**Hand-over note: robot for bottled-water lines**

The customer supplies handling cells to builders of bottling lines. They need a six-axis palletizing robot arm with a neck gripper for four 5-gallon bottles. It lifts a row off the conveyor, turns the bottles level and slides them into a rack. Today two people do this by hand.

**Load and movement**
- Payload: 170 kg at the tool face, gripper included.
- Reach: at least 2,400 mm from the base's axis to the wrist centre, in every direction round the foot, with no dead sector.
- Speed: at least 90°/s on the three main axes and 180°/s on the wrist axes.

**Bottles**
- 270 mm across, 490 mm high, about 20 kg full. The neck is 55 mm with a 60 mm bead.
- They queue touching each other, and a neck may stand 5 mm off its place.
- No bottle may drop, and the arm may not sag, if power or air fails.

**Fitting into the line**
- Floor space: 1,400 x 1,900 mm. The floor may be drilled for M20 anchors.
- Whole unit, as hoisted: 1,800 kg at most.
- Tool face to ISO 9409-1-125-6-M10, because some builders will fit their own tools.
- Supply: 400 V three-phase, 24 V and air at 5 bar. The control cabinet stands apart, and everything must unplug at the foot.
- Builders want threads on the arm for their own brackets.
- The hall is damp, with splashes.

**Business**
- 200 a year.
- A middle-priced product: cost counts, but a stopped line costs the user more.

**Our side**
We are a sand foundry with a machine shop. Pieces of about 1.5 m fit the largest milling table only corner to corner. Aluminium has to go out for heat treatment.

**Design reasoning**

**What the bottles ask of the arm**

Four full bottles weigh about 79 kg. With a gripper of about 50 kg (estimate) that makes 129 kg, inside the 170 kg.

The hard case is bottles held level. Their weight then acts about 0.70 m from the wrist centre and the gripper's about 0.35 m: 79 × 9.81 × 0.70 + 50 × 9.81 × 0.35 ≈ 710 N·m on the wrist.

For reach I take the shoulder 270 mm ahead of the base's axis, a lower arm of 1,150 mm, and 1,270 mm from elbow to wrist centre. With the lower arm 80° forward this gives 270 + 1,150 × sin 80° + 1,270 ≈ 2,670 mm.

**Holding up the shoulder**

At full reach, gravity loads the shoulder with about 9.4 kN·m when the load is near the wrist centre (estimate). The chosen drive gives 4.56 kN·m continuously.

| Option | Result |
|---|---|
| Larger drive alone | 9.4 / 4.56 = 2.1 times the continuous torque, in motor and reducer |
| Counterweight 0.6 m behind the shoulder | 7,000 / (9.81 × 0.6) ≈ 1,190 kg; the unit comes to about 2.8 t |
| Nitrogen spring, 30 to 46 kN | 44 kN × 0.159 m ≈ 7.0 kN·m with the arm forward, for about 20 kg |

The spring wins. It pushes from a bracket behind the turntable onto a pin 162 mm from the shoulder's axis. With the arm forward, at most about 3.6 kN·m is left for the drive, near 45° (estimate). The price comes with the arm stretched out backward, where about 5.4 kN·m remains (estimate). The drive may pass through there on its peak torque, but must rest on its brake. The controller must therefore allow no planned stop there, and no pass longer than the 3 s for which the driver gives its peak; that limit isn't in the model yet. That costs no reach, since J1 turns the forward reach to the rear.

**Joints carried on one side**

A forked elbow or wrist needs a second bearing seat in line with the first. I hang each link on one side instead. The cycloidal reducers' own main bearings carry the joints, and the forearm swings past the lower arm.

For the wrist, motors at the elbow would need concentric shafts and bevel gears through the forearm. So the J5 motor lies in the forearm, 272 mm behind the wrist centre, and drives by belt. The J6 motor sits on the wrist. This puts 6 kg on the wrist and takes leads across J4 and J5.

**Six drives against their loads**

Outputs assume 80% efficiency and are held to the reducers' ratings. J2 and J3 are direct; J1, J4 and J6 have a spur stage.

| Axis | Total ratio | Worst steady load, N·m | Rated / peak, N·m | Speed, °/s |
|---|---|---|---|---|
| J1 base | 149.5 | inertia only | 3,136 / 7,840 | 120 |
| J2 shoulder | 163 | 3,600 forward, 5,400 backward; up to 950 more with the load 0.57 m from the wrist centre | 4,564 / 11,345 | 110 |
| J3 elbow | 163 | 170 × 9.81 × 1.84 = 3,070, plus about 1,200 for forearm and wrist (estimate) | 4,564 / 11,345 | 110 |
| J4 forearm | 91.9 | 170 × 9.81 × 0.57 + 40 for the wrist itself (estimate) = 990 | 1,029 / 2,940 | 200 |
| J5 wrist | 104.1 | 990, same load | 1,000 / 2,500 | 200 |
| J6 tool | 123.6 | 105, two bottles on one side | 593 / 1,500 | 215 |

By these estimates J5 sets the limit for other tools: 170 kg may sit up to 0.57 m from the wrist centre, which is 0.34 m beyond the tool face.

**A full turn without a dead sector**

A fixed stop post of 34 mm against a 32 mm dog, at a radius of 338 mm, would cost (34 + 32) / 338 rad ≈ 11°. I let the stop swing 35° each way between two buffers, so the turntable passes half a turn in both directions. The lever takes 7,840 / 0.338 ≈ 23 kN at the drive's peak. It is meant for overruns at jog speed and is renewed after a crash at full speed. Whether it stops the loaded arm at that speed, as ISO 10218-1 asks, isn't shown; lever and buffers must be sized for the energy.

**Standing on the floor**

A free-standing plate that filled the allowed space would have little in hand against tipping at full reach (estimate). The shoulder's peak can add 11.3 − (9.4 − 7.0) = 8.9 kN·m. So the plate is 1,200 x 1,670 x 30 mm, with holes for four M20 anchors. The anchors are required.

**Catching four necks**

The heads stand 271 mm apart, 1 mm more than a bottle. Each has a three-jaw air gripper. The open fingers form a funnel whose mouth clears the bead by 8 mm. A ramp under the bead draws the bottle up against a conical ring on its shoulder, which steadies it when level. If the air fails, a non-return valve between each gripper and its tube fittings locks the closing air in; pressure in the opening tube unlocks it.

**Pieces and processes**

| Pieces | Material | Process and what it asks |
|---|---|---|
| Base, turntable, lower arm, elbow and wrist housings, J2 motor base | ductile iron | sand cast, 3 mm stock on machined faces; reducer seats ground |
| Forearm, belt cover | aluminium A356 | sand cast; forearm's neck 10 mm thick; the forearm goes out for T6 before machining |
| Pinions and wheels | 16MnCr5 | turned, hobbed, case-hardened, ground |
| Balancer pins | 100Cr6 | turned, hardened, ground; needles run directly on them |
| Stop lever | 42CrMo4 | milled in one piece from heat-treated bar |
| Forearm adapter, tool flange, cable tubes, rod eye, pin cap, centring ring | C45 | turned |
| Bracket cheeks; zero block | C45 | plasma-cut and milled; sawn and drilled |
| Floor plate | S235 | plasma-cut, drilled, tapped |
| Connector plate, battery cover, harness brackets, lugs, retainer, clamp bars | S235 | laser-cut, bent where needed |
| Gripper beam, shoulder rings, fingers, wrist cap | 6061-T6 | milled or turned |
| Posts | stainless 303 | turned |
| Rating plate; battery board | 5052-H32; FR4 | laser-cut; etched and placed |

At 200 a year the patterns are used often enough to justify hollow, curved links, which would take many welds to build up. The lower arm is 1,478 mm long and lies corner to corner on the table. The floor plate, 1,670 x 1,200 mm, doesn't fit it and must be drilled elsewhere. In the forearm's neck the payload causes only 170 × 9.81 × 1.37 m / 220 cm³ ≈ 10 MPa. T6 is there for the threads: the J5 reducer's M8 screws reach 22 mm into the aluminium.

Motors, reducers, gas spring, bearings, seals, belt, air grippers, valves and connectors are bought.

**Leads through six axes**

Twelve motor leads and two air tubes rise through an 80 mm bore in the base. They twist over 550 mm: 180° / 0.55 m = 327° per metre, for cable rated at 360°. The J5 and J6 leads pass through the J4 tube and twist over 800 mm, or 250° per metre. A free 550 mm loop crosses J5. From the elbow on, the tool's air hose runs outside, with a loop each for J4 and J5 and a spiral for J6.

The sleeve's loop at the shoulder bends to about 140 mm (estimate). That is tight for a 50 mm bundle, though its thickest lead is only 12 mm. The leads' life there is to be tested.

**Building and servicing it**

1. Bolt the base to the plate, then fit the J1 reducer, turntable and motor.
2. Screw the J2 reducer into the lower arm and hoist both onto the tower.
3. Fit the balancer near its longest position. The front pin goes in while the bracket's bolts are slack, and these then draw the spring in.
4. Add elbow, forearm, wrist, harness and gripper.

The pins that locate the reducers' outputs are pressed into the links before these meet the reducers, so that pressing them loads no reducer's bearings. Five axes have a pair of 6 mm gauge holes for resetting their zero; J4 has a hole and a pin. Three lithium cells keep the encoder counts and need periodic replacement.

**Check against the brief**

| Target | Verdict |
|---|---|
| 170 kg payload | Met at the tool face for steady loads on J1 and J3 to J6: J3, the tightest, takes 170 × 9.81 × 1.50 + 1,200 ≈ 3,700 of 4,564 N·m. Missed on J2 for resting under power stretched out backward: stops there must be barred or the drive enlarged. With the load 0.57 m from the wrist centre, J2 forward takes about 4,550 of 4,564 N·m, J3 4,270 of 4,564, J4 990 of 1,029 and J5 990 of 1,000; 0.35 m off its axis, J6 takes 584 of 593. For these, masses and efficiency are to be worked out, then tested |
| Reach 2,400 mm | Met: 2,670 mm |
| No dead sector | Met: ±180° |
| 90 and 180°/s | Met by motor speed: 110 and 200°/s at the slowest axes. Not shown under load: at 90°/s the J2 motor turns at 2,445 rpm, above its rated 1,500; its torque there is to be worked out, and the loaded cycle to be tested |
| Four touching bottles, necks 5 mm off | Met: 8 mm at the funnel's mouth, of which the heads' wider pitch uses 1.5 mm at the outer bottles |
| Power failure | Not shown: all six motors have brakes, but their torque must still be specified, for J2 at least (5,400 + 950) / 163 ≈ 39 N·m. The valve holds the jaws shut while air lasts; both to be tested |
| Air failure | Missed in part: level bottles are held only for a time. The neck pushes with 193 N × 0.19 / 0.076 ≈ 480 N and the jaw springs alone keep 200 N. With the air that the non-return valves lock in, the jaws keep 750 N at 5 bar, and still 480 N at (480 − 200) / 550 × 5 ≈ 2.5 bar. How long the air takes to leak that far is to be tested, and so are hanging bottles. The springs must be strengthened to keep 480 N, or a lock added |
| Floor space | Met: 1,248 x 1,670 mm over the lugs' screws |
| 1,800 kg | Likely, by estimate: arm 1,100 + plate 480 + gripper 50 = 1,630 kg; the first unit is to be weighed |
| Tool face | Met: six M10 on a 125 mm circle, 80 mm pilot |
| Supply, unplugging | Missed in part: the motors' leads unplug at three connectors, the valve's own lead at its coil and the air at fittings, but the earth wire is screwed on. Question to the buyer: may the earth wire stay on its screw, which keeps the base earthed while the plugs are out? |
| Builders' threads | Met: M8 and M12 on the lower arm, M12 on the turntable, M10 under the forearm |
| Damp and splashes | Not shown: painted castings and sealed gear rooms, but no gaskets under connector plate and battery cover in the model yet; to be added, then tested |
| Middle price | Not costed; to be priced before release |
| Few stops | Not shown: the wearing parts' life is to be worked out |

The model has no plug for the earth wire, should the buyer want one.

design.py (build123d, millimetres) builds the pieces and their assembly, and ends with product, the parts list, where each made piece names the folder of its shop programs. Its other words: bodies: what moves as one, the first standing still; joins: how the copies of a body hold; joints: a tree, each at 0 in the pose drawn; stops: copies that meet at the end of a range; loops: pins that close a linkage; couples: gears, screws, belts and cables; followers: pushed along until they touch; cables: drawn only; order: each copy with the way it comes from, and how far; show: about six seconds of the product at work; stands: false if it is held, hung or bolted down; mounted: what a wall, door or bench holds; pushed: stays until it is moved on; slings: cloth or cord fast to two bodies; yearly: how many are made in a year; spec: the ratings, loads, sizes and flows of such a product; drives: what moves each axis; tools: tool points with their payload. Part 1 of 5:

FILE: design.py
"""Six-axis robot, 170 kg payload, with a neck gripper for four 5-gallon bottles.

In every link x points along the arm's reach, y to its left and z up.
"""
import math
from collections import namedtuple
from functools import cache

from build123d import *


# ---------------------------------------------------------------- axes and pose
J2_X, J2_Z = 270, 645  # shoulder, from the middle of the foot
ARM = 1150  # shoulder to elbow
J4_Z = 225  # elbow to the forearm's line
FORE = 1250  # along the forearm to the wrist centre
HAND = 230  # wrist centre to the tool face
HEADING, LEAN, PITCH, ROLL = 165, 23.5, 11.5, 17.5  # turntable from +x, lower arm back, forearm up, tool about J6

STOCK = 3  # machining stock on castings
LEAD = 0.8  # lead-in of bores and spigots
PLAY = 0.04  # of a small spigot in its bore
MOTOR_PLAY, NECK_PLAY = 0.06, 0.1  # of the motors' pilots and the forearm's, whose seats are milled
RELIEF = 2  # depth of the step that keeps a housing off a bearing's inner ring
SHORT_DOWEL, DOWEL, FOOT_DOWEL = (6, 16), (10, 30), (16, 40)  # ISO 2338
DIAMOND_LAND, DIAMOND_PLAY = {SHORT_DOWEL: 1, DOWEL: 1.8, FOOT_DOWEL: 2}, 0.1  # diamond pins of those sizes: width of the head's two lands, and its play across them
DIAMOND_FIT = 0.02  # p6, by which their shanks are larger than the reamed holes
GAUGE_D, GAUGE_DEPTH = 6, 9  # reamed holes, a pair at each axis, which a pin gauge enters when that axis is at zero
X, Y, Z = Vector(1, 0, 0), Vector(0, 1, 0), Vector(0, 0, 1)

# metric threads: pitch, clearance hole, socket head, key, spot face
Thread = namedtuple("Thread", "pitch clear head key spot")
M = {3: Thread(0.5, 3.4, 5.5, 2.5, 6.5), 4: Thread(0.7, 4.5, 7, 3, 8), 5: Thread(0.8, 5.5, 8.5, 4, 10), 6: Thread(1, 6.6, 10, 5, 11),
     8: Thread(1.25, 9, 13, 6, 15), 10: Thread(1.5, 11, 16, 8, 18), 12: Thread(1.75, 13.5, 18, 10, 20), 16: Thread(2, 17.5, 24, 14, 26),
     20: Thread(2.5, 22, 30, 17, 42)}
SCREW_PLUG_D, SCREW_PLUG_PITCH, SCREW_PLUG_L, SCREW_PLUG_COLLAR, SCREW_PLUG_C, SCREW_PLUG_S, SCREW_PLUG_SOCKET = 10, 1, 8, 14, 3, 5, 5  # DIN 908


def spigot(d):
    """A reducer's h7 pilot, for an H7 bore of d."""
    return d - 0.04


def outer_shoulder(bearing):
    """The bore of a shoulder that touches only the outer ring of a ball bearing (bore, diameter, width)."""
    return round(bearing[1] - 0.24 * (bearing[1] - bearing[0]))


def polar(r, angle):
    return r * math.cos(math.radians(angle)), r * math.sin(math.radians(angle))


def circle_of(r, count, first=0):
    return [polar(r, first + k * 360 / count) for k in range(count)]


def groups(r, middles, count, step):
    return [polar(r, a + (k - (count - 1) / 2) * step) for a in middles for k in range(count)]


def corners(x, y):
    return [(x, y), (-x, y), (-x, -y), (x, -y)]


def facing(origin, way, x=None):
    """The plane at origin that looks along way."""
    return Plane(origin, x or (Y if abs(Vector(way).X) > 0.9 else X), way)


def on(at, spots, z=0):
    return [at.from_local_coords((x, y, z)) for x, y in spots]


# ---------------------------------------------------------------- bought drives, insides
# Cycloidal reducers. Their output face is z = 0, and the case's flange lies `nose` behind it.
# `pins` are the places of the dowels in case and output; at `ways` grease passes through the carrier, and the back of the case has windows for it.
Reducer = namedtuple("Reducer", "name ratio kg flange pilot output length nose thick bore screw circle studs dowel pins ways", defaults=((),))
RV1 = Reducer("hollow cycloidal reducer RV-320C size, 3136 N m", 35.6, 80, 440, 360, 340, 130, 52, 30, 121, 16, circle_of(200, 12, 15),
              {16: groups(155, [66], 7, 12) + groups(155, [190], 5, 12) + groups(155, [314], 2, 14)}, DOWEL, (polar(200, 0), polar(155, 130)), circle_of(105, 3, 30))
RV2 = Reducer("cycloidal reducer RV-500N size, 4900 N m", 163, 52, 325, 272, 250, 110, 28, 27, 56, 12, circle_of(150, 16, 11.25),
              {12: groups(110, [90, 210, 330], 6, 14), 16: groups(85, [90, 210, 330], 2, 20)}, DOWEL, (polar(150, 0), polar(110, 30)), [polar(89, 140), polar(89, 278)])
J4_PORT = 341  # angle of the grease port in the forearm's adapter
RV4 = Reducer("hollow cycloidal reducer RV-120C size, 1176 N m, tilting moment 3920 N m", 36.75, 21, 250, 200, 180, 85, 32, 23, 79, 10, circle_of(114, 14),
              {12: groups(72, [90, 210, 330], 3, 22)}, SHORT_DOWEL, (polar(114, 90), polar(72, 30)), [polar(59, J4_PORT)])
RV5 = Reducer("cycloidal reducer RV-100N size, 1000 N m", 81, 11, 189, 156, 140, 70, 22, 18, 33, 8, circle_of(87, 16, 11.25),
              {10: groups(54, [90, 210, 330], 5, 20)}, SHORT_DOWEL, (polar(87, 0), polar(54, 30)))
RV6 = Reducer("cycloidal reducer RV-60N size, 600 N m", 81, 7.5, 170, 138, 124, 62, 22, 16, 29, 8, circle_of(77.5, 10, 0),
              {8: circle_of(51, 12, 15)}, SHORT_DOWEL, (polar(77.5, 90), polar(51, 30)))
RECESS = 4  # depth of the seat that takes a reducer's output
WAY_D = SCREW_PLUG_D - SCREW_PLUG_PITCH  # of the grease ways
END_PLAY = 0.2  # of an input shaft between its stops
J1_CENTRE_BEARING, J4_CENTRE_BEARING = (130, 165, 18), (60, 78, 10)  # 61826 and 61812, on which the centre gears run in the hollow reducers' carriers
CENTRE_PLAY = 0.5  # end play of a centre gear between the shoulders of its two bearings
J4_SHOULDER = 3  # thickness of the shoulder at the output face of J4's carrier
J4_CENTRE_Z = -J4_SHOULDER - CENTRE_PLAY - J4_CENTRE_BEARING[2]

# Servomotors. Their flange face is z = 0, and the shaft points along +z.
Motor = namedtuple("Motor", "name torque peak kg square flange body cap cap_d pilot circle screw shaft reach key")
BIG = Motor("AC servomotor 180 flange 400 V 5.5 kW 35 N m at 1500 rpm, 3000 at most, 24 V brake, absolute encoder, PTC thermal protector, shaft seal", 35, 87, 28, 180, 18, 214, 32, 90, 114.3, 200, 12, 35, 79, (10, 8, 32))
MID = Motor("AC servomotor 130 flange 400 V 2.9 kW 14 N m at 2000 rpm, 3500 at most, 24 V brake, absolute encoder, PTC thermal protector, shaft seal", 14, 42, 13, 130, 14, 190, 38, 84, 110, 145, 8, 24, 52, (8, 7, 20))
SMALL = Motor("AC servomotor 100 flange 400 V 1.8 kW 6 N m at 3000 rpm, 4500 at most, 24 V brake, absolute encoder, PTC thermal protector, shaft seal", 6, 18, 6, 100, 12, 165, 36, 70, 95, 115, 8, 19, 40, (6, 6, 20))
SPIGOT = 4  # height of a motor's pilot

# Spur stages: module, teeth of pinion and wheel
Stage = namedtuple("Stage", "module pinion wheel")
STAGE1, STAGE4, STAGE6 = Stage(2.5, 25, 105), Stage(2, 30, 75), Stage(1.5, 38, 58)
BACKLASH = 0.08


def apart(stage):
    return stage.module * (stage.pinion + stage.wheel) / 2


# ---------------------------------------------------------------- base
PLATE, PLATE_Y = (1200, 1670, 30), -110  # floor plate and its middle
LUG_Y, LUG_SCREWS = 450, (-70, 70)
ANCHORS = [(x, PLATE_Y + y) for x, y in corners(250, 770)]  # for the site's M20 anchors, without which the arm tips at full reach
VALVE_AT, VALVE_SCREWS = (385, -420), [(0, -27), (0, 27)]
FOOT, FOOT_T, FOOT_PAD = 700, 32, 50
FOOT_BOLTS = corners(310, 250) + corners(250, 310)
FOOT_HOLES = corners(272, 222) + corners(300, 295)  # spare holes
FOOT_PINS = corners(320, 160)[::2]
BASE_TOP, BASE_FLOOR = 228, 168
BOX_X, BOX_Y, BOX_TOP = 230, -445, 200
BOX_SCREWS = [(x, z) for x in (-219, 0, 219) for z in (14, 100, 189) if (x, z) != (0, 100)]
CELL_X, CELL_Y, CELL_Z = 345, 135, (34, 160)  # battery box
CELL_SCREWS = [(y, z) for y in (-125, 125) for z in (48, 148)]
COVER_T = 4
SOCKETS = [(-178, 118, 93), (-110, 104, 93), (-35, 100, 73)]  # x, z and length: sizes 16B, 16B and 10B
RATING_AT, RATING = (42, 103), (48, 98)
AIR_PORTS = [(120, 112), (120, 55)]
EARTH_AT = facing((BOX_X, -400, 62), X, -Z)
BASE_CLIP_AT = facing((0, -305, 24), Z, Y)  # on the floor of the connector box
STOP_Y, STOP_ARM, STOP_SWING, STOP_W, STOP_Z = -395, 70, 35, 38, 206  # swinging stop of J1
STOP_JOURNAL = (36, 40)  # diameter and depth of the seat in which its lever turns
J1_ZERO = 90  # the heading at which J1 is zero
ZERO_ANGLE, ZERO_R, ZERO_Z, ZERO_RIB_R = 301, 300, 232, 279  # zero block, and the rib on the turntable that it faces
ZERO_BLOCK, ZERO_KEY, ZERO_HOLE = (30, 24, 44), 3, 30  # its size, the depth of its slot, and the height of its gauge hole
J1_DRAIN = Vector(0, 246, 176)  # at the bottom of J1's grease
BUFFER, BUFFER_SEAT = (44, 40, 12), 4
TUBE1, TUBE1_FLANGE_T = (90, 80, 140, 379), 6  # outside, bore, flange and top of the cable tube
J1_AT = facing((0, 0, BASE_TOP + RV1.nose + RV1.thick), Z)

# ---------------------------------------------------------------- turntable
SKIRT_Z, DECK_Z, HUB_Z = 232, 365, 380
J1_GRIP = DECK_Z - 2 - J1_AT.origin.Z  # of the output's screws
J1_ROOF = 346  # of the room for the spur gears
J1_BEARING = (110, 140, 16)  # 61822
J1_WHEEL_Z = 4.5  # over the reducer's output face, on the centre gear's collar
J1_SEAL = (90, 110, 12)
PINION_BEARING, PINION_BEARING_Z = (55, 80, 13), 118  # 61911, so far under the motor's flange
J1_MOTOR_ANGLE = 260
J1_MOTOR = facing((*polar(apart(STAGE1), J1_MOTOR_ANGLE), 500), -Z, Vector(*polar(1, J1_MOTOR_ANGLE)))
CHEEK_Y = 45  # where the lower arm begins
J2_Y = CHEEK_Y - RV2.nose - RV2.thick
J2_AT = facing((J2_X, J2_Y, J2_Z), -Y)
TOWER_R, TOWER_Y, J2_GRIP = 178, -57, 30
TOWER_FLOOR = RV2.nose - RV2.screw - 4  # from the reducer's output face to the floor inside the tower's rim, just clear of the case's screws
LEG_Y = (-50, 36)  # faces of the leg on which the tower stands
LEG_WEB = 66  # its thickness behind the front recess
J2_MOTOR = facing((J2_X, -110, J2_Z), Y, -X)
MOTOR_BASE_SCREWS = circle_of(76, 3, 30)
SPRING_Y, SLOT = 217, 114  # the balancer's plane, and the room between the walls
REAR_X, WALL_TOP, WALL_T = -248, 612, 48
PIVOT_X, PIVOT_Z = REAR_X - 48, 500  # rear pin of the balancer
BRACKET_BOLT, BRACKET_FOOT = 92, 35
J2_STOPS = (153, -13)  # angles of the buffers' faces about J2
J2_STOP_R = 205
J2_GAUGE, J2_DOG_Y = (40, 189), -8  # gauge holes in the arm's dog and the tower's lug, from J2; end of that dog

# ---------------------------------------------------------------- lower arm
CHEEK_R, BOSS_R = 170, 158
PIN_X, PIN_D, LOBE_R = 162, 50, 68  # front pin of the balancer
FORK = (135, 282, 290)  # inner and outer face of the slot, and its crown
ARM_Y, ARM_TOP_Y = (CHEEK_Y, 330), (240, 375)
ARM_WALL = 14
J3_Y, DISH_Y = ARM_TOP_Y[0] + RECESS, 290
J3_GRIP = DISH_Y - 2 - J3_Y
CAP = (84, 6, 33)  # diameter, thickness and screw circle radius of the pin's cap
SADDLES, SADDLE_PAD = [(15, 336, 232), (-8, 383, 893)], (78, 92)
J3_STOPS = (228, -55)
J3_STOP_R = 198
J3_GAUGE_R, J3_GAUGE_ANGLE = 176, 216  # gauge holes in the elbow's lug and the arm

# ---------------------------------------------------------------- elbow housing
ELBOW_R, ELBOW_Y = 165, (108, J3_Y - RV2.nose - RV2.thick)
ELBOW_FLANGE = 18  # thickness of the channel's upper and lower flange
DISC_BLEND, DRUM_BLEND = 20, 10  # radii inside the channel, where its flanges run into the disc and the drum
J3_AT = facing((0, J3_Y, 0), Y, -X)
J3_MOTOR = facing((0, 95, 0), Y)
INPUT_SEAL = (55, 72, 8)
DRUM_R, DRUM_X = 130, (272, 365)
J4_X = DRUM_X[1] + RV4.nose + RV4.thick
J4_AT = facing((J4_X, 0, J4_Z), X)
J4_MOTOR_ANGLE = 160
J4_MOTOR = facing(J4_AT.from_local_coords((*polar(apart(STAGE4), J4_MOTOR_ANGLE), 262 - J4_X)), X)
J4_BEARING, J4_SEAL = (70, 90, 10), (50, 72, 8)  # 61814
J4_WHEEL_X = (302, 324)
J4_GAUGE_Y, DRUM_LUG = 30, 18  # gauge hole in the lug on the drum, and pin on the adapter; height of that lug

# ---------------------------------------------------------------- forearm
ADAPTER_X = (402, 442)
NECK_R, NECK_FLANGE, NECK_T, NECK_PILOT = 91, 116, 18, 186
NECK_SCREWS, NECK_PIN, NECK_WASHER = circle_of(104, 16, 11.25), polar(104, 90), (8.4, 15, 1.6)  # ISO 7092
SIDE_Y, BARREL_R, FORE_WALL = -138, 102, 10
J5_Y = -40
J5_AT = facing((FORE, J5_Y, 0), Y)
BELT_PITCH, BELT_W, BELT_TEETH, PULLEYS, BELT_SPAN = 8, 20, 100, (28, 36), 271.8  # HTD 800-8M-20
BELT_Y = -156
J5_MOTOR = facing((FORE - BELT_SPAN, -118, 0), -Y, -X)
J5_SLIDE = (-1.5, 4)  # the motor slides so far along x, to tighten the belt and to take it off
BAR_W, BAR_T, BAR_WEB = 16, 8, 8  # the clamp bars that take its screws, and the wall left between them and the motor
J5_BEARING, J5_SEAL = (25, 47, 12), (32, 42, 7)  # 6005
J5_NOSE_BEARING = (15, 32, 9)  # 6002, in the wrist housing
J5_CASE_REACH = 22  # of the reducer's screws in the aluminium
HOOD_X, HOOD_R, HOOD_H = (980, FORE), 84, 46  # belt cover
HOOD_SCREWS = [(x, z) for x in (1000, 1125, 1250) for z in (-76, 76)] + [(HOOD_X[0] - 76, 0), (HOOD_X[1] + 76, 0)]

# ---------------------------------------------------------------- wrist
WRIST_Y, J5_GRIP = -18, 21
WRIST_CAP_H, WRIST_BOSS = 15, 11  # the cap over the screws of J5, and the boss that it is drawn down on
TOOL_FLANGE = (160, 22, 80, 62.5)  # ISO 9409-1-125-6-M10: diameter, height, pilot and screw circle radius
CENTRING = 8  # depth of that pilot, and of the same recess in the gripper's beam
J6_AT = facing((0, 0, TOOL_FLANGE[1] - HAND), -Z)
J6_MOTOR = facing((0, apart(STAGE6), -88), -Z, -X)
J6_BEARING, J6_NOSE_BEARING = (20, 42, 12), (15, 28, 7)  # 6004, and 61902 in the tool flange
J6_WHEEL_Z = (-143, -127)

# ---------------------------------------------------------------- gripper, from the top of its beam
BEAM = (215, 1060, 25)
BOTTLE_D, HEADS = 270, 4
HEAD_PITCH = BOTTLE_D + 1  # the bottles queue against each other
HEAD_Y = [(k - (HEADS - 1) / 2) * HEAD_PITCH for k in range(HEADS)]
POSTS, POST_D = corners(80, 74), 16
CHUCK_D, CHUCK_H, CHUCK_SCREWS = 122, 100, circle_of(48, 3, 90)
JAW_ANGLES, JAW_Z = (30, 150, 270), -137
JAW_STROKE, JAW_SQUEEZE = 8, 2  # from the bottle's neck to wide open, and what is left of the stroke at the neck
FINGER_SCREWS = [(54, -6.5), (54, 6.5)]
RING_D, RING_FLAT, RING_Z = 250, 108, (-290, -258)
SHOULDER = ((98, -267), (126, -292))  # the bottle's cone, which the ring lies on
NECK_D, BEAD_D, BEAD_Z = 55, 60, (-196, -170)
SLEEVE_D, WRAP_D, HOSE_D, LEAD_SLEEVE_D = 50, 40, 24, 16  # of the harness, of its ends, of the air hose, and of the loop of J6's leads


# ================================================================ plain features
def outline(points):
    """A face through the corners (x, y) or (x, y, radius)."""
    with BuildSketch() as sketch:
        with BuildLine():
            Polyline(*[p[:2] for p in points], close=True)
        make_face()
        for x, y, r in [p for p in points if len(p) > 2]:
            fillet(sketch.vertices().sort_by_distance((x, y, 0))[0], r)
    return sketch.sketch.face()


def oblong(x0, x1, y0, y1, r=0):
    return [(x, y, r) if r else (x, y) for x, y in ((x0, y0), (x1, y0), (x1, y1), (x0, y1))]


def centred(w, h, r=0, x=0, y=0):
    return oblong(x - w / 2, x + w / 2, y - h / 2, y + h / 2, r)


def slab(shape, z0, z1, at=Plane.XY, edge=0):
    """An outline in the plane, drawn from z0 to z1; edge rounds both rims, or each by its own radius."""
    face = outline(shape) if isinstance(shape, list) else shape
    with BuildPart() as part:
        extrude(Pos(0, 0, min(z0, z1)) * face, abs(z1 - z0), dir=Z)
        for z, r in zip((z0, z1), edge if isinstance(edge, tuple) else (edge, edge)):
            if r:
                fillet(part.faces().filter_by(Plane.XY).sort_by(lambda f: abs(f.center().Z - z))[0].edges(), r)
    return at.location * part.part


def across(shape, y0, y1, edge=0):
    """An outline in x and z, drawn from y0 to y1."""
    return slab(shape, -y0, -y1, Plane.XZ, edge)


def along(shape, x0, x1, edge=0):
    """An outline in y and z, drawn from x0 to x1."""
    return slab(shape, x0, x1, Plane.YZ, edge)


def disc(d, z0, z1, at=Plane.XY, spots=((0, 0),), edge=0):
    with BuildSketch() as sketch:
        with Locations(*spots):
            Circle(d / 2)
    return Part([slab(face, z0, z1, at, edge).solid() for face in sketch.faces()])


def turned(profile, at=Plane.XY):
    """A profile of (radius, z) or (radius, z, corner radius), revolved about the plane's normal."""
    with BuildPart() as part:
        revolve(Plane.XZ.location * outline(profile), Axis.Z)
    return at.location * part.part


def sleeve(bore, d, z0, z1):
    return turned(oblong(bore / 2, d / 2, z0, z1))


def joined(*shapes, less=(), within=()):
    """The shapes as one, trimmed to `within`, and less the others."""
    with BuildPart() as part:
        add(list(shapes))
        for shape in within:
            add(shape, mode=Mode.INTERSECT)
        if less:
            add(list(less), mode=Mode.SUBTRACT)
    return part.part


def edges_near(part, *points):
    return [min(part.edges(), key=lambda edge: edge.distance_to(p)) for p in points]


def spun(points, angle, about=(0, 0)):
    """The corners turned about the origin, then moved to `about`."""
    c, s = polar(1, angle)
    return [(about[0] + p[0] * c - p[1] * s, about[1] + p[0] * s + p[1] * c, *p[2:]) for p in points]


# ================================================================ machined features
# The plane of each looks out of the metal. `above` is how much is cleared in front of that plane.
class Bore(namedtuple("Bore", "at d depth cored fit above", defaults=(0, 0, False, STOCK + 1))):
    """A round face (depth 0) or bore; inside `cored` there is no metal. One that fits has a lead-in."""

    def room(self):
        r = self.d / 2
        mouth = [(r, -LEAD), (r + LEAD, 0), (r + LEAD, 0.5)] if self.fit else [(r, self.above)]
        return [turned([(0, -self.depth), (r, -self.depth), *mouth, (0, mouth[-1][1])], self.at)]


class Pad(namedtuple("Pad", "at w h rim above", defaults=(0, STOCK + 1))):
    """A faced rectangle; with `rim`, only a frame that wide carries metal."""

    def room(self):
        return [slab(oblong(-self.w / 2, self.w / 2, -self.h / 2, self.h / 2, 5), 0, self.above, self.at)]


class Slot(namedtuple("Slot", "at length w depth")):
    """A slot along the plane's x; `length` lies between the centres of its round ends."""

    def room(self):
        with BuildSketch() as slot:
            SlotCenterToCenter(self.length, self.w)
        return [slab(slot.face(), -self.depth, STOCK + 1, self.at)]


class Rim(namedtuple("Rim", "at d spigot above")):
    """A face round a spigot."""

    def room(self):
        return [turned(oblong(self.spigot / 2, self.d / 2, 0, self.above), self.at)]


class Holes(namedtuple("Holes", "points way d depth tap thread spot above ream", defaults=(0, 0, 0, 0, False))):
    """Drilled holes; `tap` is cut `thread` deep, and `spot` is a flat for the screw's head."""

    def room(self):
        steps = [(self.d, -self.depth), *([(self.tap, -self.thread)] if self.tap else []), *([(self.spot, 0)] if self.spot else [])]
        tops = [z for _, z in steps[1:]] + [self.above or 0.5]
        profile = [p for (d, z), top in zip(steps, tops) if top > z for p in ((d / 2, z), (d / 2, top))]
        hole = turned([(0, profile[0][1]), *profile, (0, profile[-1][1])])
        return [facing(p, self.way).location * hole for p in self.points]


def tapped(points, way, size, reach, spot=0, above=0):
    """Blind threads for screws that go `reach` deep."""
    pitch = M[size].pitch
    return Holes(points, way, size - pitch, math.ceil(reach + 2 * pitch) + 2 * pitch, size, math.ceil(reach + 2 * pitch), spot, above)


def threaded(points, way, size, through, spot=0, above=0):
    return Holes(points, way, size - M[size].pitch, through, size, through, spot, above)


def ports(points, way, through, spot=0, above=0):
    """M10 x 1, for the grease plugs."""
    return Holes(points, way, WAY_D, through, SCREW_PLUG_D, min(through, 12), spot, above)


def dowelled(points, way, dowel):
    """Reamed holes for half a dowel."""
    return Holes(points, way, dowel[0], dowel[1] / 2 + 1, ream=True)


def gauge_hole(point, way, depth=GAUGE_DEPTH):
    return Holes([Vector(point)], way, GAUGE_D, depth, ream=True)


def tooling(points, way, through):
    """Holes by which a casting is screwed to the machine's table"""
    return Holes(points, way, 6.8, through)


def clear(points, way, size, through, above=0):
    return Holes(points, way, M[size].clear, through, spot=M[size].spot if above else 0, above=above)


def features(cuts):
    """The features of a list, or of a table that names them singly or in lists."""
    return [one for cut in cuts.values() for one in (cut if isinstance(cut, list) else [cut])] if isinstance(cuts, dict) else cuts


def rooms(cuts):
    return [room for cut in features(cuts) for room in cut.room()]


def flipped(at):
    return Plane(at.origin, at.x_dir, -at.z_dir)


def case_seat(name, rv, at, face_d, reach):
    """Face, pilot bore, threads and dowel hole for a reducer's case."""
    face, deep, cored = at.offset(-rv.nose - rv.thick), rv.length - rv.nose - rv.thick, rv.pilot - 2 * STOCK
    return {f"{name} case face": Bore(face, face_d, 0, cored), f"{name} case pilot": Bore(face, rv.pilot, deep + 1, cored, True),
            f"{name} case threads": tapped(on(face, rv.circle), at.z_dir, rv.screw, reach), f"{name} case dowel": dowelled(on(face, rv.pins[:1]), at.z_dir, rv.dowel)}


def output_seat(name, rv, at, face_d, cored, grip, above):
    """Face, recess, screw holes and dowel hole for a reducer's output."""
    face = flipped(at.offset(-RECESS))
    return {f"{name} output face": Bore(face, face_d, 0, cored), f"{name} output recess": Bore(face, rv.output, RECESS, cored, True),
            f"{name} output screws": [clear(on(at, spots, grip), at.z_dir, size, grip + 1, above) for size, spots in rv.studs.items()],
            f"{name} output dowel": dowelled(on(at, rv.pins[1:]), face.z_dir, rv.dowel)}


def bearing_seat(at, bearing, depth, cored):
    """Seat of a ball bearing, and the relief behind it that leaves a shoulder for the outer ring only."""
    return {"bearing seat": Bore(at, bearing[1], depth, cored, True), "bearing relief": Bore(at.offset(-depth), outer_shoulder(bearing), RELIEF, cored, above=1)}


def motor_screws(motor):
    return circle_of(motor.circle / 2, 4, 45)


def motor_seat(name, motor, at, cored, reach):
    """Pad, pilot bore and threads for a motor."""
    face = flipped(at)
    return {f"{name} motor pad": Pad(face, motor.square + 16, motor.square + 16), f"{name} motor pilot": Bore(face, motor.pilot, SPIGOT + 1, cored, True),
            f"{name} motor threads": tapped(on(at, motor_screws(motor)), face.z_dir, motor.screw, reach)}


def buffer_threads(seats):
    return [tapped([seat.origin], seat.z_dir, 6, 8) for seat in seats]


def motor_pad(motor, at, thick, more=5):
    half = motor.square / 2 + more
    return slab(oblong(-half, half, -half, half, motor.square / 9), -STOCK, thick, at, (0, 4))


def radial_seat(angle, r, origin, y, turn):
    """Where a buffer stands: its face lies on a radius of a level axis, and looks round it the way of `turn`."""
    out, way = Vector(polar(1, angle)[0], 0, polar(1, angle)[1]), Vector(polar(turn, angle + 90)[0], 0, polar(turn, angle + 90)[1])
    return Plane(Vector(origin) + out * r + Y * y - way * BUFFER[2], out, way)


# ================================================================ base
J1_BUFFERS = [Plane((*spun([(58, -s * (STOP_W / 2 + BUFFER[2]))], 90 - s * STOP_SWING, (0, STOP_Y))[0], 228), (*polar(-s, 90 - s * STOP_SWING), 0), (*polar(s, 180 - s * STOP_SWING), 0)) for s in (1, -1)]
WEDGE_TOP, LIP = 26, (17, 4)  # a buffer of J1 hangs by a lip on the top of its wedge
ZERO_AT = facing((*polar(ZERO_R, ZERO_ANGLE), ZERO_Z), Z, Vector(*polar(1, ZERO_ANGLE + 90)))
ZERO_SCREWS = [(-9, 0), (9, 0)]
STOP_AT = facing((0, STOP_Y, STOP_Z), Z)
TUBE1_SCREWS = circle_of(59, 4, 45)


def lip_screws(seat, above):
    return [seat.from_local_coords((x, WEDGE_TOP + above, -10)) for x in (-12, 12)]


@cache
def base_casting():
    with BuildPart() as base:
        add(slab(oblong(-FOOT / 2, FOOT / 2, -FOOT / 2, FOOT / 2, 70), -STOCK, FOOT_T, edge=(0, 5)))
        for quarter in range(4):  # raised corners
            add(slab(spun([(190, 190), (FOOT / 2 - 3, 190, 8), (FOOT / 2 - 3, FOOT / 2 - 3, 67), (190, FOOT / 2 - 3, 8)], 90 * quarter), 20, FOOT_PAD + 2, edge=(0, 4)))
        add(turned([(0, 10), (312, 10), (312, FOOT_T - 1), (294, FOOT_T + 4, 14), (236, 178, 60), (235, BASE_TOP + STOCK), (0, BASE_TOP + STOCK)]))
        add(slab([(-BOX_X, BOX_Y - STOCK), (BOX_X, BOX_Y - STOCK), (BOX_X, -338, 12), (178, -322, 16), (178, -120), (-178, -120), (-178, -322, 16), (-BOX_X, -338, 12)], 3, BOX_TOP + 4, edge=(0, 5)))
        add(along(oblong(-CELL_Y, CELL_Y, 20, CELL_Z[1], 8), 150, CELL_X + STOCK))
        for seat in J1_BUFFERS:  # wedges behind the buffers
            add(slab([(-32, 0), (WEDGE_TOP, 0, 3), (WEDGE_TOP, -22, 6), (-32, -52)], -26, 26, Plane(seat.origin, Z, seat.x_dir), 3))
        add(disc(STOP_JOURNAL[0] + 14, -10, STOCK, STOP_AT))
        add(slab(centred(44, 32, 6), BOX_TOP - 5 - ZERO_Z, ZERO_KEY + STOCK, ZERO_AT))
        add(disc(26, -30, 0, facing(J1_DRAIN, Y), edge=(0, 3)))
        add([turned([(0, -5), (284, -5), (280, FOOT_T), (224, BASE_FLOOR - 16, 20), (0, BASE_FLOOR - 16)]),
             turned([(0, BASE_FLOOR + STOCK), (RV1.pilot / 2 - STOCK, BASE_FLOOR + STOCK, 6), (RV1.pilot / 2 - STOCK, 240), (0, 240)]),
             disc(TUBE1[0] - 2 * STOCK, 100, 200),
             slab([(-208, BOX_Y - 5), (208, BOX_Y - 5), (208, -352, 8), (162, -338, 16), (162, -90), (-162, -90), (-162, -338, 16), (-208, -352, 8)], 24, 150),
             joined(slab([(-208, BOX_Y - 5), (208, BOX_Y - 5), (208, -352, 8), (162, -338, 16), (162, -90), (-162, -90), (-162, -338, 16), (-208, -352, 8)], 149, 182), less=[disc(446, 140, 190)]),
             along(oblong(-115, 115, 46, 144, 10), 100, CELL_X + 5)], mode=Mode.SUBTRACT)
        add(disc(STOP_JOURNAL[0] + 24, -STOP_JOURNAL[1] - 32, -10, STOP_AT, edge=(12, 0)))  # the lever's seat hangs in the connector box
        add(disc(STOP_JOURNAL[0] - 2 * STOCK, STOCK - STOP_JOURNAL[1], 10, STOP_AT), mode=Mode.SUBTRACT)
    return base.part


def base_cuts():
    floor, cored = facing((0, 0, BASE_FLOOR), Z), TUBE1[0] - 2 * STOCK
    return {"foot": Pad(facing((0, 0, 0), -Z), FOOT + 4, FOOT + 4, 155),
            **case_seat("J1", RV1, J1_AT, 476, 25),
            "tube face": Bore(floor, TUBE1[2] + 6, 0, cored), "tube bore": Bore(floor, TUBE1[0], 18, cored, True),
            "tube threads": tapped(on(floor, TUBE1_SCREWS), Z, 6, 6), "clip thread": threaded([BASE_CLIP_AT.origin - Z * 24], -Z, 6, 25),
            "tooling holes": Holes(on(Plane.XY, RV1.circle[::3], BASE_TOP + STOCK), Z, 11, 82),  # four of the case's threads go on through, outside the grease
            "earth thread": tapped([EARTH_AT.origin], X, 6, 8),
            "foot bolts": clear(on(Plane.XY, FOOT_BOLTS, FOOT_PAD), Z, 20, FOOT_PAD + 1, 4),
            "foot holes": Holes(on(Plane.XY, FOOT_HOLES, FOOT_PAD + 2), Z, 11, FOOT_PAD + STOCK + 3),
            "connector face": Pad(facing((0, BOX_Y, BOX_TOP / 2 + 3), -Y), 2 * BOX_X + 6, BOX_TOP + 8, 27),
            "connector threads": tapped([Vector(x, BOX_Y, z) for x, z in BOX_SCREWS], -Y, 6, 9),
            "battery face": Pad(facing((CELL_X, 0, 99), X), 2 * CELL_Y + 10, 134, 30),
            "battery threads": tapped([Vector(CELL_X, y, z) for y, z in CELL_SCREWS], X, 6, 9),
            "foot dowels": dowelled(on(Plane.XY, FOOT_PINS), -Z, FOOT_DOWEL), "drain": ports([J1_DRAIN], Y, J1_DRAIN.Y - 168),
            "stop lever face": Bore(STOP_AT, STOP_JOURNAL[0] + 18, 0, STOP_JOURNAL[0] - 2 * STOCK), "stop lever seat": Bore(STOP_AT, *STOP_JOURNAL, 0, True),
            "stop lever thread": tapped([STOP_AT.origin - Z * STOP_JOURNAL[1]], Z, 12, 18),
            "zero block pad": Pad(ZERO_AT.offset(ZERO_KEY), 48, 36), "zero block slot": Slot(facing(ZERO_AT.offset(ZERO_KEY).origin, Z, ZERO_AT.y_dir), 34, ZERO_BLOCK[0] + PLAY, ZERO_KEY),
            "zero block threads": tapped(on(ZERO_AT, ZERO_SCREWS), Z, 5, 8),
            "buffer threads": tapped([p for seat in J1_BUFFERS for p in lip_screws(seat, 0)], Z, 5, 8)}


def make_base():
    with BuildPart() as base:
        add(base_casting())
        add(rooms(base_cuts()), mode=Mode.SUBTRACT)
    return base.part


# ================================================================ turntable
J2_BUFFERS = [radial_seat(a, J2_STOP_R, (J2_X, 0, J2_Z), 16, turn) for a, turn in zip(J2_STOPS, (-1, 1))]
LEFT_WALL, RIGHT_WALL = SPRING_Y + SLOT / 2, SPRING_Y - SLOT / 2
BRACKET_BOLTS = [Vector(REAR_X, SPRING_Y + s * (SLOT + WALL_T) / 2, PIVOT_Z + z) for s in (1, -1) for z in (BRACKET_BOLT, -BRACKET_BOLT)]
GUIDE_AT = facing((-108, LEFT_WALL + WALL_T + 6, 418), Y)  # pad of the harness guide
GUIDE_SCREWS = [(-14, -20), (-14, 20)]
SPARE_TURNTABLE = [Vector(x, GUIDE_AT.origin.Y, 545) for x in (-147, -187)]
CENTRE_SCREWS = [Vector(-98, y, HUB_Z) for y in (-12, 24)]
TURNTABLE_PLUGS = [Vector(*polar(118, a), DECK_Z + 4) for a in (203, 48)]
TURNTABLE_TOOLING = [Vector(x, LEG_Y[0], z) for x, z in ((148, 460), (148, 410), (215, 410), (295, 410))]
TURNTABLE_FLAT = -264  # it rests on this while the seat of J2 is milled
TURNTABLE_DRAINS = [Vector(-215, 205, DECK_Z + 6), Vector(-150, 244, DECK_Z + 6)]
ZERO_RIB = Plane.XY.rotated((0, 0, ZERO_ANGLE - J1_ZERO))
TOWER_LUG_Y = (-40, J2_DOG_Y - 4)
PEDESTAL_LUGS = [facing(J1_MOTOR.from_local_coords(p), way, Z) for p, way in (((36, 88, 46), J1_MOTOR.y_dir), ((98, -28, 14), J1_MOTOR.x_dir))]
BRACKET_PINS = [Vector(REAR_X, p.Y, PIVOT_Z) for p in BRACKET_BOLTS[::2]]
PINION_SEAT = Bore(flipped(J1_MOTOR.offset(PINION_BEARING_Z - 16)), PINION_BEARING[1], PINION_BEARING[2] + 19, PINION_BEARING[1] - 2 * STOCK, above=1)  # the outer ring floats in it


def right_wall():
    """It bridges the cable tube on its way from the tower to the balancer's bracket; a truss outside, and one pocket inside."""
    web = slab([(-260, 20), (-20, 20), (-20, 84), (-60, 100), (-190, 130), (-260, 130)], 300, 700)
    truss = [[(-228, 388, 6), (-176, 470, 12), (-176, 584, 8), (-228, 584, 8)], [(-160, 478, 8), (-112, 520, 12), (-112, 584, 8), (-160, 584, 8)], [(-98, 528, 8), (-30, 584, 6), (-98, 584, 8)]]
    with BuildPart() as wall:
        add(slab([(REAR_X - STOCK, 60), (-40, 60, 120), (70, -20, 60), (150, -20), (150, 38), (50, 38, 40), (-56, 124, 150), (-190, RIGHT_WALL, 200), (REAR_X - STOCK, RIGHT_WALL)], 340, 720))
        add(across([(REAR_X - 9, 330), (170, 330), (170, 700), (100, 690), (20, WALL_TOP, 140), (REAR_X - 9, WALL_TOP)], -60, 200), mode=Mode.INTERSECT)
        fillet(edges_near(wall, (-150, 60, WALL_TOP), (-220, RIGHT_WALL, WALL_TOP)), 5)
        add([across([(-58, 320), (112, 320), (112, 540, 30), (-58, 540, 60)], -80, 200), *[joined(across(pocket, 0, 140), within=[web]) for pocket in truss],
             across([(-206, 380, 8), (-78, 380, 10), (-78, 516, 8), (-156, 450, 30)], 82, 200)], mode=Mode.SUBTRACT)
    return wall.part


@cache
def turntable_casting():
    deck = J1_AT.origin.Z
    with BuildPart() as table:
        add(turned([(0, SKIRT_Z - STOCK), (237, SKIRT_Z - STOCK), (237, 254, 5), (275, 264, 5), (275, 286, 5), (263, 298, 8), (259, DECK_Z, 8), (86, DECK_Z, 4), (82, HUB_Z, 4), (0, HUB_Z)]))
        # tower of the shoulder
        add(turned([(0, 0), (TOWER_R - 28, 0), (TOWER_R, 14, 10), (TOWER_R, CHEEK_Y - 3 - TOWER_Y, 3), (0, CHEEK_Y - 3 - TOWER_Y)], facing((J2_X, TOWER_Y, J2_Z), Y)))
        add(disc(274, -STOCK, 10, facing((J2_X, TOWER_Y, J2_Z), Y)))
        add(across([(100, 340), (180, 310), (272, 310, 20), (345, 380, 60), (420, 560), (100, 650)], *LEG_Y, 8))
        add(slab([(60, -150), (250, -75), (330, -45, 20), (330, 30, 20), (230, 112), (60, 200)], 338, DECK_Z - 2, edge=5))
        add(right_wall())
        # left wall, with the harness's window, and the floor between the two
        with BuildPart(mode=Mode.PRIVATE) as wall:
            add(across([(REAR_X - STOCK, 378), (-120, 362, 60), (150, 345, 8), (60, 458, 200), (-110, WALL_TOP - 4, 260), (REAR_X - STOCK, WALL_TOP)], LEFT_WALL, LEFT_WALL + WALL_T))
            add(across([(-102, 394, 20), (8, 394, 20), (8, 500, 54), (-102, 500, 52)], 200, 340), mode=Mode.SUBTRACT)
            fillet([e for e in wall.edges() if e.bounding_box().size.Y < 1 and e.center().X > REAR_X], 5)
        add(wall.part)
        add(joined(along([(70, 344), (232, 338, 60), (LEFT_WALL + 30, 366), (LEFT_WALL + 30, 388), (232, DECK_Z + 1, 60), (70, DECK_Z + 1)], REAR_X + 2, 100),
                   within=[slab([(REAR_X, 70), (-70, 70), (-70, 178, 20), (105, 178), (105, 340), (REAR_X, 340)], 280, 400)]))
        add(slab(oblong(-32, 16, -34, 34, 6), -10, STOCK, GUIDE_AT))
        add(across(oblong(-205, -129, 527, 563, 8), LEFT_WALL + WALL_T - 4, GUIDE_AT.origin.Y + STOCK))
        # pedestal of the J1 motor
        add(turned([(0, 20), (84, 20), (84, 30, 6), (64, 52, 20), (64, 127, 12), (76, 137), (0, 137)], J1_MOTOR))
        add(motor_pad(BIG, J1_MOTOR, 28))
        for lug, (high, deep) in zip(PEDESTAL_LUGS, ((40, 44), (24, 10))):
            add(slab(centred(high, 28, 4), -deep, 0, lug, (0, 2)))
        # stop blocks of J2, dog of J1, and the rib and the lug of the zero marks
        for seat in J2_BUFFERS:
            add(slab([(-34, 0), (27, 0, 4), (27, -44, 10), (-42, -90)], -24, 24, Plane(seat.origin, seat.x_dir, seat.x_dir.cross(seat.z_dir)), 4))
            add(slab(centred(36, 16, 7), -10, 5, facing(seat.from_local_coords((27, 0, -26)), seat.x_dir, seat.z_dir)), mode=Mode.SUBTRACT)
        add(slab([(250, -42), (302, -16, 30), (345, -16, 6), (345, 16, 6), (302, 16, 30), (250, 42)], 280, 310, edge=3))
        add(slab(oblong(234, ZERO_RIB_R, -12, 12, 6), 254, DECK_Z + 3, ZERO_RIB, 3))
        add(across(spun([(-20, -26), (20, -34), (9, 9, 7), (-9, 9, 7)], 0, (J2_X + J2_GAUGE[0], J2_Z + J2_GAUGE[1])), *TOWER_LUG_Y, 2))
        add(slab(oblong(-112, -70, -26, 38, 8), DECK_Z - 5, HUB_Z + STOCK))
        add(disc(26, DECK_Z - 5, DECK_Z + 6, spots=[(p.X, p.Y) for p in TURNTABLE_PLUGS]))
        add([joined(turned([(0, 220), (223, 220), (223, 282, 6), (246, 296, 10), (243, DECK_Z - 20, 12), (186, DECK_Z - 20, 12), (182, deck - RECESS - STOCK), (139, deck - RECESS - STOCK), (139, J1_ROOF, 5),
                            (J1_BEARING[1] / 2 - STOCK, J1_ROOF), (J1_BEARING[1] / 2 - STOCK, 358), (48, 358), (48, 390), (0, 390)]),
                    less=[joined(disc(96, 150, 195, J1_MOTOR), less=[disc(350, 300, 360)])]),
             turned([(0, -5), (48, -5), (48, PINION_BEARING_Z - 32), (PINION_SEAT.cored / 2, PINION_BEARING_Z - 6), (PINION_SEAT.cored / 2, 188), (0, 188)], J1_MOTOR),
             turned([(0, -70), (TOWER_R - 12, -70), (TOWER_R - 12, -TOWER_FLOOR, 6), (143, -TOWER_FLOOR, 3), (141, -RECESS - STOCK), (42, -RECESS - STOCK), (42, 70), (0, 70)], J2_AT),
             across([(190, 376, 12), (316, 376, 14), (374, 492, 6), (270, 444, 190), (190, 468, 8)], LEG_Y[0] + LEG_WEB, 50),
             across([(122, 380, 14), (174, 380, 14), (174, 476, 8), (122, 522, 8)], -22, 50), across(oblong(-200, 200, 200, 520), -300, TURNTABLE_FLAT)], mode=Mode.SUBTRACT)
    return table.part


def turntable_cuts():
    roof, tower = facing((0, 0, J1_ROOF), -Z), facing((J2_X, TOWER_Y, J2_Z), -Y)
    return {"skirt": Bore(facing((0, 0, SKIRT_Z), -Z), 480, 0, 440),
            **output_seat("J1", RV1, J1_AT, 400, 274, J1_GRIP, 4),
            **bearing_seat(roof, J1_BEARING, 15, 94), "seal seat": Bore(roof.offset(-15 - RELIEF), J1_SEAL[1], J1_SEAL[2], 94, True),
            **motor_seat("J1", BIG, J1_MOTOR, 94, 17), "pinion's bearing seat": PINION_SEAT, **output_seat("J2", RV2, J2_AT, 280, 82, J2_GRIP, 22),
            "motor base face": Bore(tower, 278, 0, 82), "motor base pilot": Bore(tower, 90, 8, 82, True), "motor base threads": tapped(on(tower, MOTOR_BASE_SCREWS), -Y, 10, 17),
            "bracket faces": [Pad(facing((REAR_X, y, 496), -X), w, 244) for y, w in ((111, 116), (LEFT_WALL + WALL_T / 2, 62))],
            "bracket threads": tapped(BRACKET_BOLTS, -X, 16, 25), "bracket dowels": dowelled(BRACKET_PINS, -X, DOWEL),
            "gauge holes": [gauge_hole(ZERO_RIB.from_local_coords((ZERO_RIB_R, 0, ZERO_Z + ZERO_HOLE)), ZERO_RIB.x_dir),
                            gauge_hole((J2_X + J2_GAUGE[0], TOWER_LUG_Y[0], J2_Z + J2_GAUGE[1]), -Y, TOWER_LUG_Y[1] - TOWER_LUG_Y[0] + 1)],
            "lug threads": [*[tapped([lug.origin], lug.z_dir, 8, 10) for lug in PEDESTAL_LUGS], tapped(on(ZERO_RIB, [(ZERO_RIB_R - 14, 0)], DECK_Z + 3), Z, 8, 10)],
            "guide pad": Pad(GUIDE_AT.shift_origin(GUIDE_AT.origin - X * 8), 54, 74), "guide threads": tapped(on(GUIDE_AT, GUIDE_SCREWS), Y, 8, 13),
            "centre pad": Pad(facing((-91, 6, HUB_Z), Z), 46, 68), "centre threads": tapped(CENTRE_SCREWS, Z, 8, 13),
            "spare pad": Pad(facing(sum(SPARE_TURNTABLE, Vector()) / 2, Y), 82, 42), "spare threads": tapped(SPARE_TURNTABLE, Y, 12, 16),
            "grease ports": ports(TURNTABLE_PLUGS, Z, 26, 18, 3),
            "tooling holes": tooling(TURNTABLE_TOOLING, -Y, LEG_WEB + 1), "drain holes": Holes(TURNTABLE_DRAINS, Z, 9, 36), "buffer threads": buffer_threads(J2_BUFFERS)}


def make_turntable():
    with BuildPart() as table:
        add(turntable_casting())
        add(rooms(turntable_cuts()), mode=Mode.SUBTRACT)
    return table.part


# ================================================================ lower arm
J2_ON_ARM, J3_ON_ARM = facing((0, J2_Y, 0), -Y), facing((0, J3_Y, ARM), Y, -X)
J3_BUFFERS = [radial_seat(a, J3_STOP_R, (0, 0, ARM), 218, turn) for a, turn in zip(J3_STOPS, (-1, 1))]
PIN_CORE, PIN_FLOOR = PIN_D - 3, 122
EYE_W = 92  # of the gas spring's front eye, which floats on its pin: the rear eye locates the spring
FORK_GAP = EYE_W + 2 * STOCK  # between the bosses of the fork, which stay as cast
CAP_AT = facing((PIN_X, ARM_Y[1] - 9, 0), Y)
CAP_SCREWS = circle_of(CAP[2], 4, 20)
SADDLE_SCREWS = [(0, -28), (0, 28)]
ARM_LUGS = [(20, 337, 306), (-8, 379, 820)]
SPARE_ARM = [Vector(-92, 296, z) for z in (452, 482)]
ARM_PLUGS = [*on(J3_ON_ARM, RV2.ways, DISH_Y - J3_Y), Vector(-84, FORK[0], 88), Vector(60, FORK[0], -100)]  # those of J3 stand over the ways in its carrier
J3_GAUGE = polar(J3_GAUGE_R, J3_GAUGE_ANGLE)

def arm_side(inset=0):
    """The lower arm from its right."""
    lobe, boss, cheek = LOBE_R - inset, BOSS_R - inset, CHEEK_R - inset
    a, b = Vector(PIN_X, 0) + Vector(*polar(lobe, 7)), Vector(0, ARM) + Vector(*polar(boss, -8))
    c, d = Vector(0, ARM) + Vector(*polar(boss, 180)), Vector(*polar(cheek, 166))
    under = -math.degrees(math.acos((CHEEK_R - LOBE_R) / PIN_X))
    e, f = Vector(*polar(cheek, under)), Vector(PIN_X, 0) + Vector(*polar(lobe, under))
    with BuildSketch() as side:
        with BuildLine():
            Spline(a, (184 - inset, 290), (126 - inset, 600), (116 - inset, 830), b, tangents=[polar(1, 97), polar(1, 82)])
            ThreePointArc(b, (0, ARM + boss), c)
            Spline(c, (-140 + inset, 930), (-96 + inset, 700), (-78 + inset, 470), (-112 + inset, 230), d, tangents=[polar(1, 270), polar(1, 256)])
            ThreePointArc(d, (0, -cheek), e)
            Line(e, f)
            ThreePointArc(f, (PIN_X + lobe, 0), a)
        make_face()
    return side.face()


def arm_front(inset=0):
    """The lower arm from the front: it sweeps out to its left on its way up."""
    (a, b), (c, d) = ARM_Y, ARM_TOP_Y
    with BuildSketch() as front:
        with BuildLine():
            Polyline((b - inset, 300), (b - inset, -200), (a + inset, -200), (a + inset, 270))
            Spline((a + inset, 270), (135 + inset, 500), (197 + inset, 710), (c + inset, 985), tangents=[polar(1, 66), (0, 1)])
            Polyline((c + inset, 985), (c + inset, 1340), (d - inset, 1340), (d - inset, 830))
            Spline((d - inset, 830), (b - inset, 300), tangents=[(0, -1), (0, -1)])
        make_face()
    return front.face()


@cache
def arm_casting():
    inner = ARM_WALL + 2
    with BuildPart() as arm:
        add(across(arm_side(), 0, 400))
        add(along(arm_front(), -300, 300), mode=Mode.INTERSECT)
        chamfer([e for e in arm.edges() if e.bounding_box().min.Y > ARM_Y[1] - 1 and len([f for f in arm.faces() if e in f.edges() and f.bounding_box().min.Y > ARM_Y[1] - 1]) == 1], 17)
        fillet(edges_near(arm, (0, ARM_Y[0], -CHEEK_R)), 8)
        add(disc(276, -RECESS - STOCK, 10, J3_ON_ARM))
        add(disc(RV2.flange + 6, -STOCK, 10, facing((0, CHEEK_Y, 0), Y)))
        add([along([(FORK[0], -220), (FORK[1], -220), (FORK[1], FORK[2], 68), (FORK[0], FORK[2], 68)], -300, 300),
             across(fork_relief(), 200, 400),
             turned([(0, DISH_Y), (130, DISH_Y, 8), (146, ARM_TOP_Y[1] + 1), (0, ARM_TOP_Y[1] + 1)], facing((0, 0, ARM), Y)),
             turned([(0, -10), (RV2.pilot / 2 - STOCK, -10), (RV2.pilot / 2 - STOCK, 63, 5), (0, 63)], facing((0, CHEEK_Y, 0), Y))], mode=Mode.SUBTRACT)
        # the hollow of the shank, which reaches down into the inner cheek, and its core holes
        add([joined(across(arm_side(inner), 0, 400), within=[along(arm_front(inner), -300, 300), across(oblong(-200, 250, 250, 1056), 0, 400)],
                    less=[along([(FORK[0] - 17, 200), (400, 200), (400, FORK[2] + inner), (FORK[0] - 17, FORK[2] + inner, 80)], -300, 300),
                          turned([(0, 200), (146, 200), (146, DISH_Y), (164, 400), (0, 400)], facing((0, 0, ARM), Y))]),
             across([(-134, 104, 8), (-40, 168, 150), (100, 140, 120), (166, 58, 10), (204, 58, 10), (164, 300), (-78, 330)], CHEEK_Y + 32, FORK[0] - 18),
             disc(66, 0, 90, facing((-8, 160, 842), Y)), disc(66, 0, 90, facing((22, 40, 395), Y))], mode=Mode.SUBTRACT)
        # bosses of the balancer's pin
        add(disc(88, FORK[0] - 5, SPRING_Y - FORK_GAP / 2, facing((PIN_X, 0, 0), Y), edge=(0, 4)))
        add(disc(88, SPRING_Y + FORK_GAP / 2, FORK[1] + 5, facing((PIN_X, 0, 0), Y), edge=(4, 0)))
        add(turned([(0, CHEEK_Y + 24), (15, CHEEK_Y + 24, 8), (17, 116), (PIN_CORE / 2, 116), (PIN_CORE / 2, 340), (0, 340)], facing((PIN_X, 0, 0), Y)), mode=Mode.SUBTRACT)
        # dog of J2, stop blocks of J3
        add(across([(0, 184), (64, 184 - 8), (80, 218, 6), (0, 230, 6)], J2_DOG_Y, CHEEK_Y + 5, (4, 0)))
        add(across(centred(26, 19, 6, J2_GAUGE[0], J2_GAUGE[1] + 18), J2_DOG_Y - 1, J2_DOG_Y + 8), mode=Mode.SUBTRACT)
        for seat in J3_BUFFERS:
            add(slab([(-24, 0, 3), (24, 0, 3), (18, -48, 8), (-24, -48, 8)], -22, 22, Plane(seat.origin, seat.x_dir, seat.x_dir.cross(seat.z_dir)), 0))
            add(slab([(-22, -2, 3), (16, -2, 3), (6, -46, 8), (-22, -46, 8)], -36, 36, Plane(seat.origin + Y * 16, seat.x_dir, seat.x_dir.cross(seat.z_dir)), 0))
        # pads for the harness and for the user's equipment
        for x, y, z in ARM_LUGS:
            add(across(oblong(x - 62, x + 62, z - 17, z + 17, 16), y - 12, y, (0, 3)))
        for x, y, z in SADDLES:
            add(across(centred(*SADDLE_PAD, 6, x, z), y - 16, y + STOCK))
        add(across(oblong(112, 154, 136, 206, 5), ARM_Y[1] - 5, ARM_Y[1] + 6, (0, 2)))
        add(along(oblong(276, 312, 436, 498, 5), SPARE_ARM[0].X, -70, (2, 0)))
    return arm.part


def fork_relief():
    """What is cut from the outer cheek, so that only the lobe reaches down."""
    touch = Vector(PIN_X, 0) + Vector(*polar(LOBE_R, 197))
    with BuildSketch() as relief:
        with BuildLine():
            FilletPolyline((-200, 214), (34, 186), touch, radius=40)
            ThreePointArc(touch, Vector(PIN_X, 0) + Vector(*polar(LOBE_R, 250)), Vector(PIN_X, 0) + Vector(*polar(LOBE_R - 0.5, 312)))
            Polyline(Vector(PIN_X, 0) + Vector(*polar(LOBE_R - 0.5, 312)), (280, -50), (280, -220), (-200, -220), (-200, 214))
        make_face()
    return relief.face()


def arm_cuts():
    pin = facing((PIN_X, ARM_Y[1], 0), Y)
    return {**case_seat("J2", RV2, J2_ON_ARM, RV2.flange + 10, 18), **output_seat("J3", RV2, J3_ON_ARM, 280, 0, J3_GRIP, 6),
            "cap recess": Bore(pin, CAP[0] + 2, 9, PIN_CORE), "pin bore": Bore(CAP_AT, PIN_D, CAP_AT.origin.Y - PIN_FLOOR, PIN_CORE, True),
            "cap threads": tapped(on(CAP_AT, CAP_SCREWS), Y, 6, 10), "saddle pads": [Pad(facing(p, Y), SADDLE_PAD[0] + 4, SADDLE_PAD[1] + 4) for p in SADDLES],
            "lower saddle threads": tapped(on(facing(SADDLES[0], Y), SADDLE_SCREWS), Y, 6, 9), "upper saddle threads": threaded(on(facing(SADDLES[1], Y), SADDLE_SCREWS), Y, 6, 27),
            "equipment threads": [tapped([Vector(x + s * 44, y, z) for x, y, z in ARM_LUGS for s in (1, -1)], Y, 8, 8),
                                  tapped([Vector(133 + x, ARM_Y[1] + 6, 171 + z) for x, z in corners(12, 21)], Y, 6, 8), tapped(SPARE_ARM, -X, 12, 12)],
            "grease ports": [ports(ARM_PLUGS[:2], Y, DISH_Y - J3_Y + 1), ports(ARM_PLUGS[2:], Y, 28)], "buffer threads": buffer_threads(J3_BUFFERS),
            "gauge holes": [gauge_hole((J2_GAUGE[0], J2_DOG_Y, J2_GAUGE[1]), -Y), gauge_hole((J3_GAUGE[0], ARM_TOP_Y[0], ARM + J3_GAUGE[1]), -Y)]}


def make_lower_arm():
    with BuildPart() as arm:
        add(arm_casting())
        add(rooms(arm_cuts()), mode=Mode.SUBTRACT)
    return arm.part


# ================================================================ elbow housing
ARCH_AT = facing((222, ELBOW_Y[1] + 4, 243), Y)  # pad of the harness's bracket
ARCH_SCREWS = [(-18, 12), (18, 12)]
HOSE_AT = facing((338, -DRUM_R - 6, J4_Z - 36), -Y)  # pad of the hose's bracket
HOSE_SCREWS = [(-16, 0), (16, 0)]
ELBOW_PLUG, ELBOW_VENT = Vector(321, 148, 170), Vector(314, -26, J4_Z + DRUM_R + 2)
J3_INLET = Vector(-23, ELBOW_Y[0], -118)  # grease goes in here, and through the reducer to the plugs in the arm
FLANK = [(370, 112), (255, ELBOW_Y[1] - 1)]  # where the left wall slants in to the drum
FLANK_AT = Plane((*FLANK[0], 0), Vector(FLANK[1]) - Vector(FLANK[0]), (Vector(FLANK[1]) - Vector(FLANK[0])).cross(Z))
J3_LUG_Y = (160, 184)
WEB_TOOLING = [Vector(x, ELBOW_Y[1], z) for x, z in ((30, 205), (215, 150))]
LUG_TOOLING = [Vector(352, y, J4_Z + DRUM_R + 8) for y in (10, 50)]


def elbow_side():
    return [(DRUM_X[1] - 6, 98), (DRUM_X[1] - 6, 352), (212, 352, 260), (40, 252, 420), (-100, 128), (-100, -60), (95, -132), (215, 62, 190)]


def elbow_hollow():
    """The room between the channel's flanges and the disc."""
    with BuildSketch() as sketch:
        add(outline(elbow_side()))
        offset(amount=-ELBOW_FLANGE, kind=Kind.INTERSECTION)
        Circle(ELBOW_R, mode=Mode.SUBTRACT)
        fillet(sketch.vertices().sort_by_distance((0, 0, 0))[:2], DISC_BLEND)
    return sketch.face()
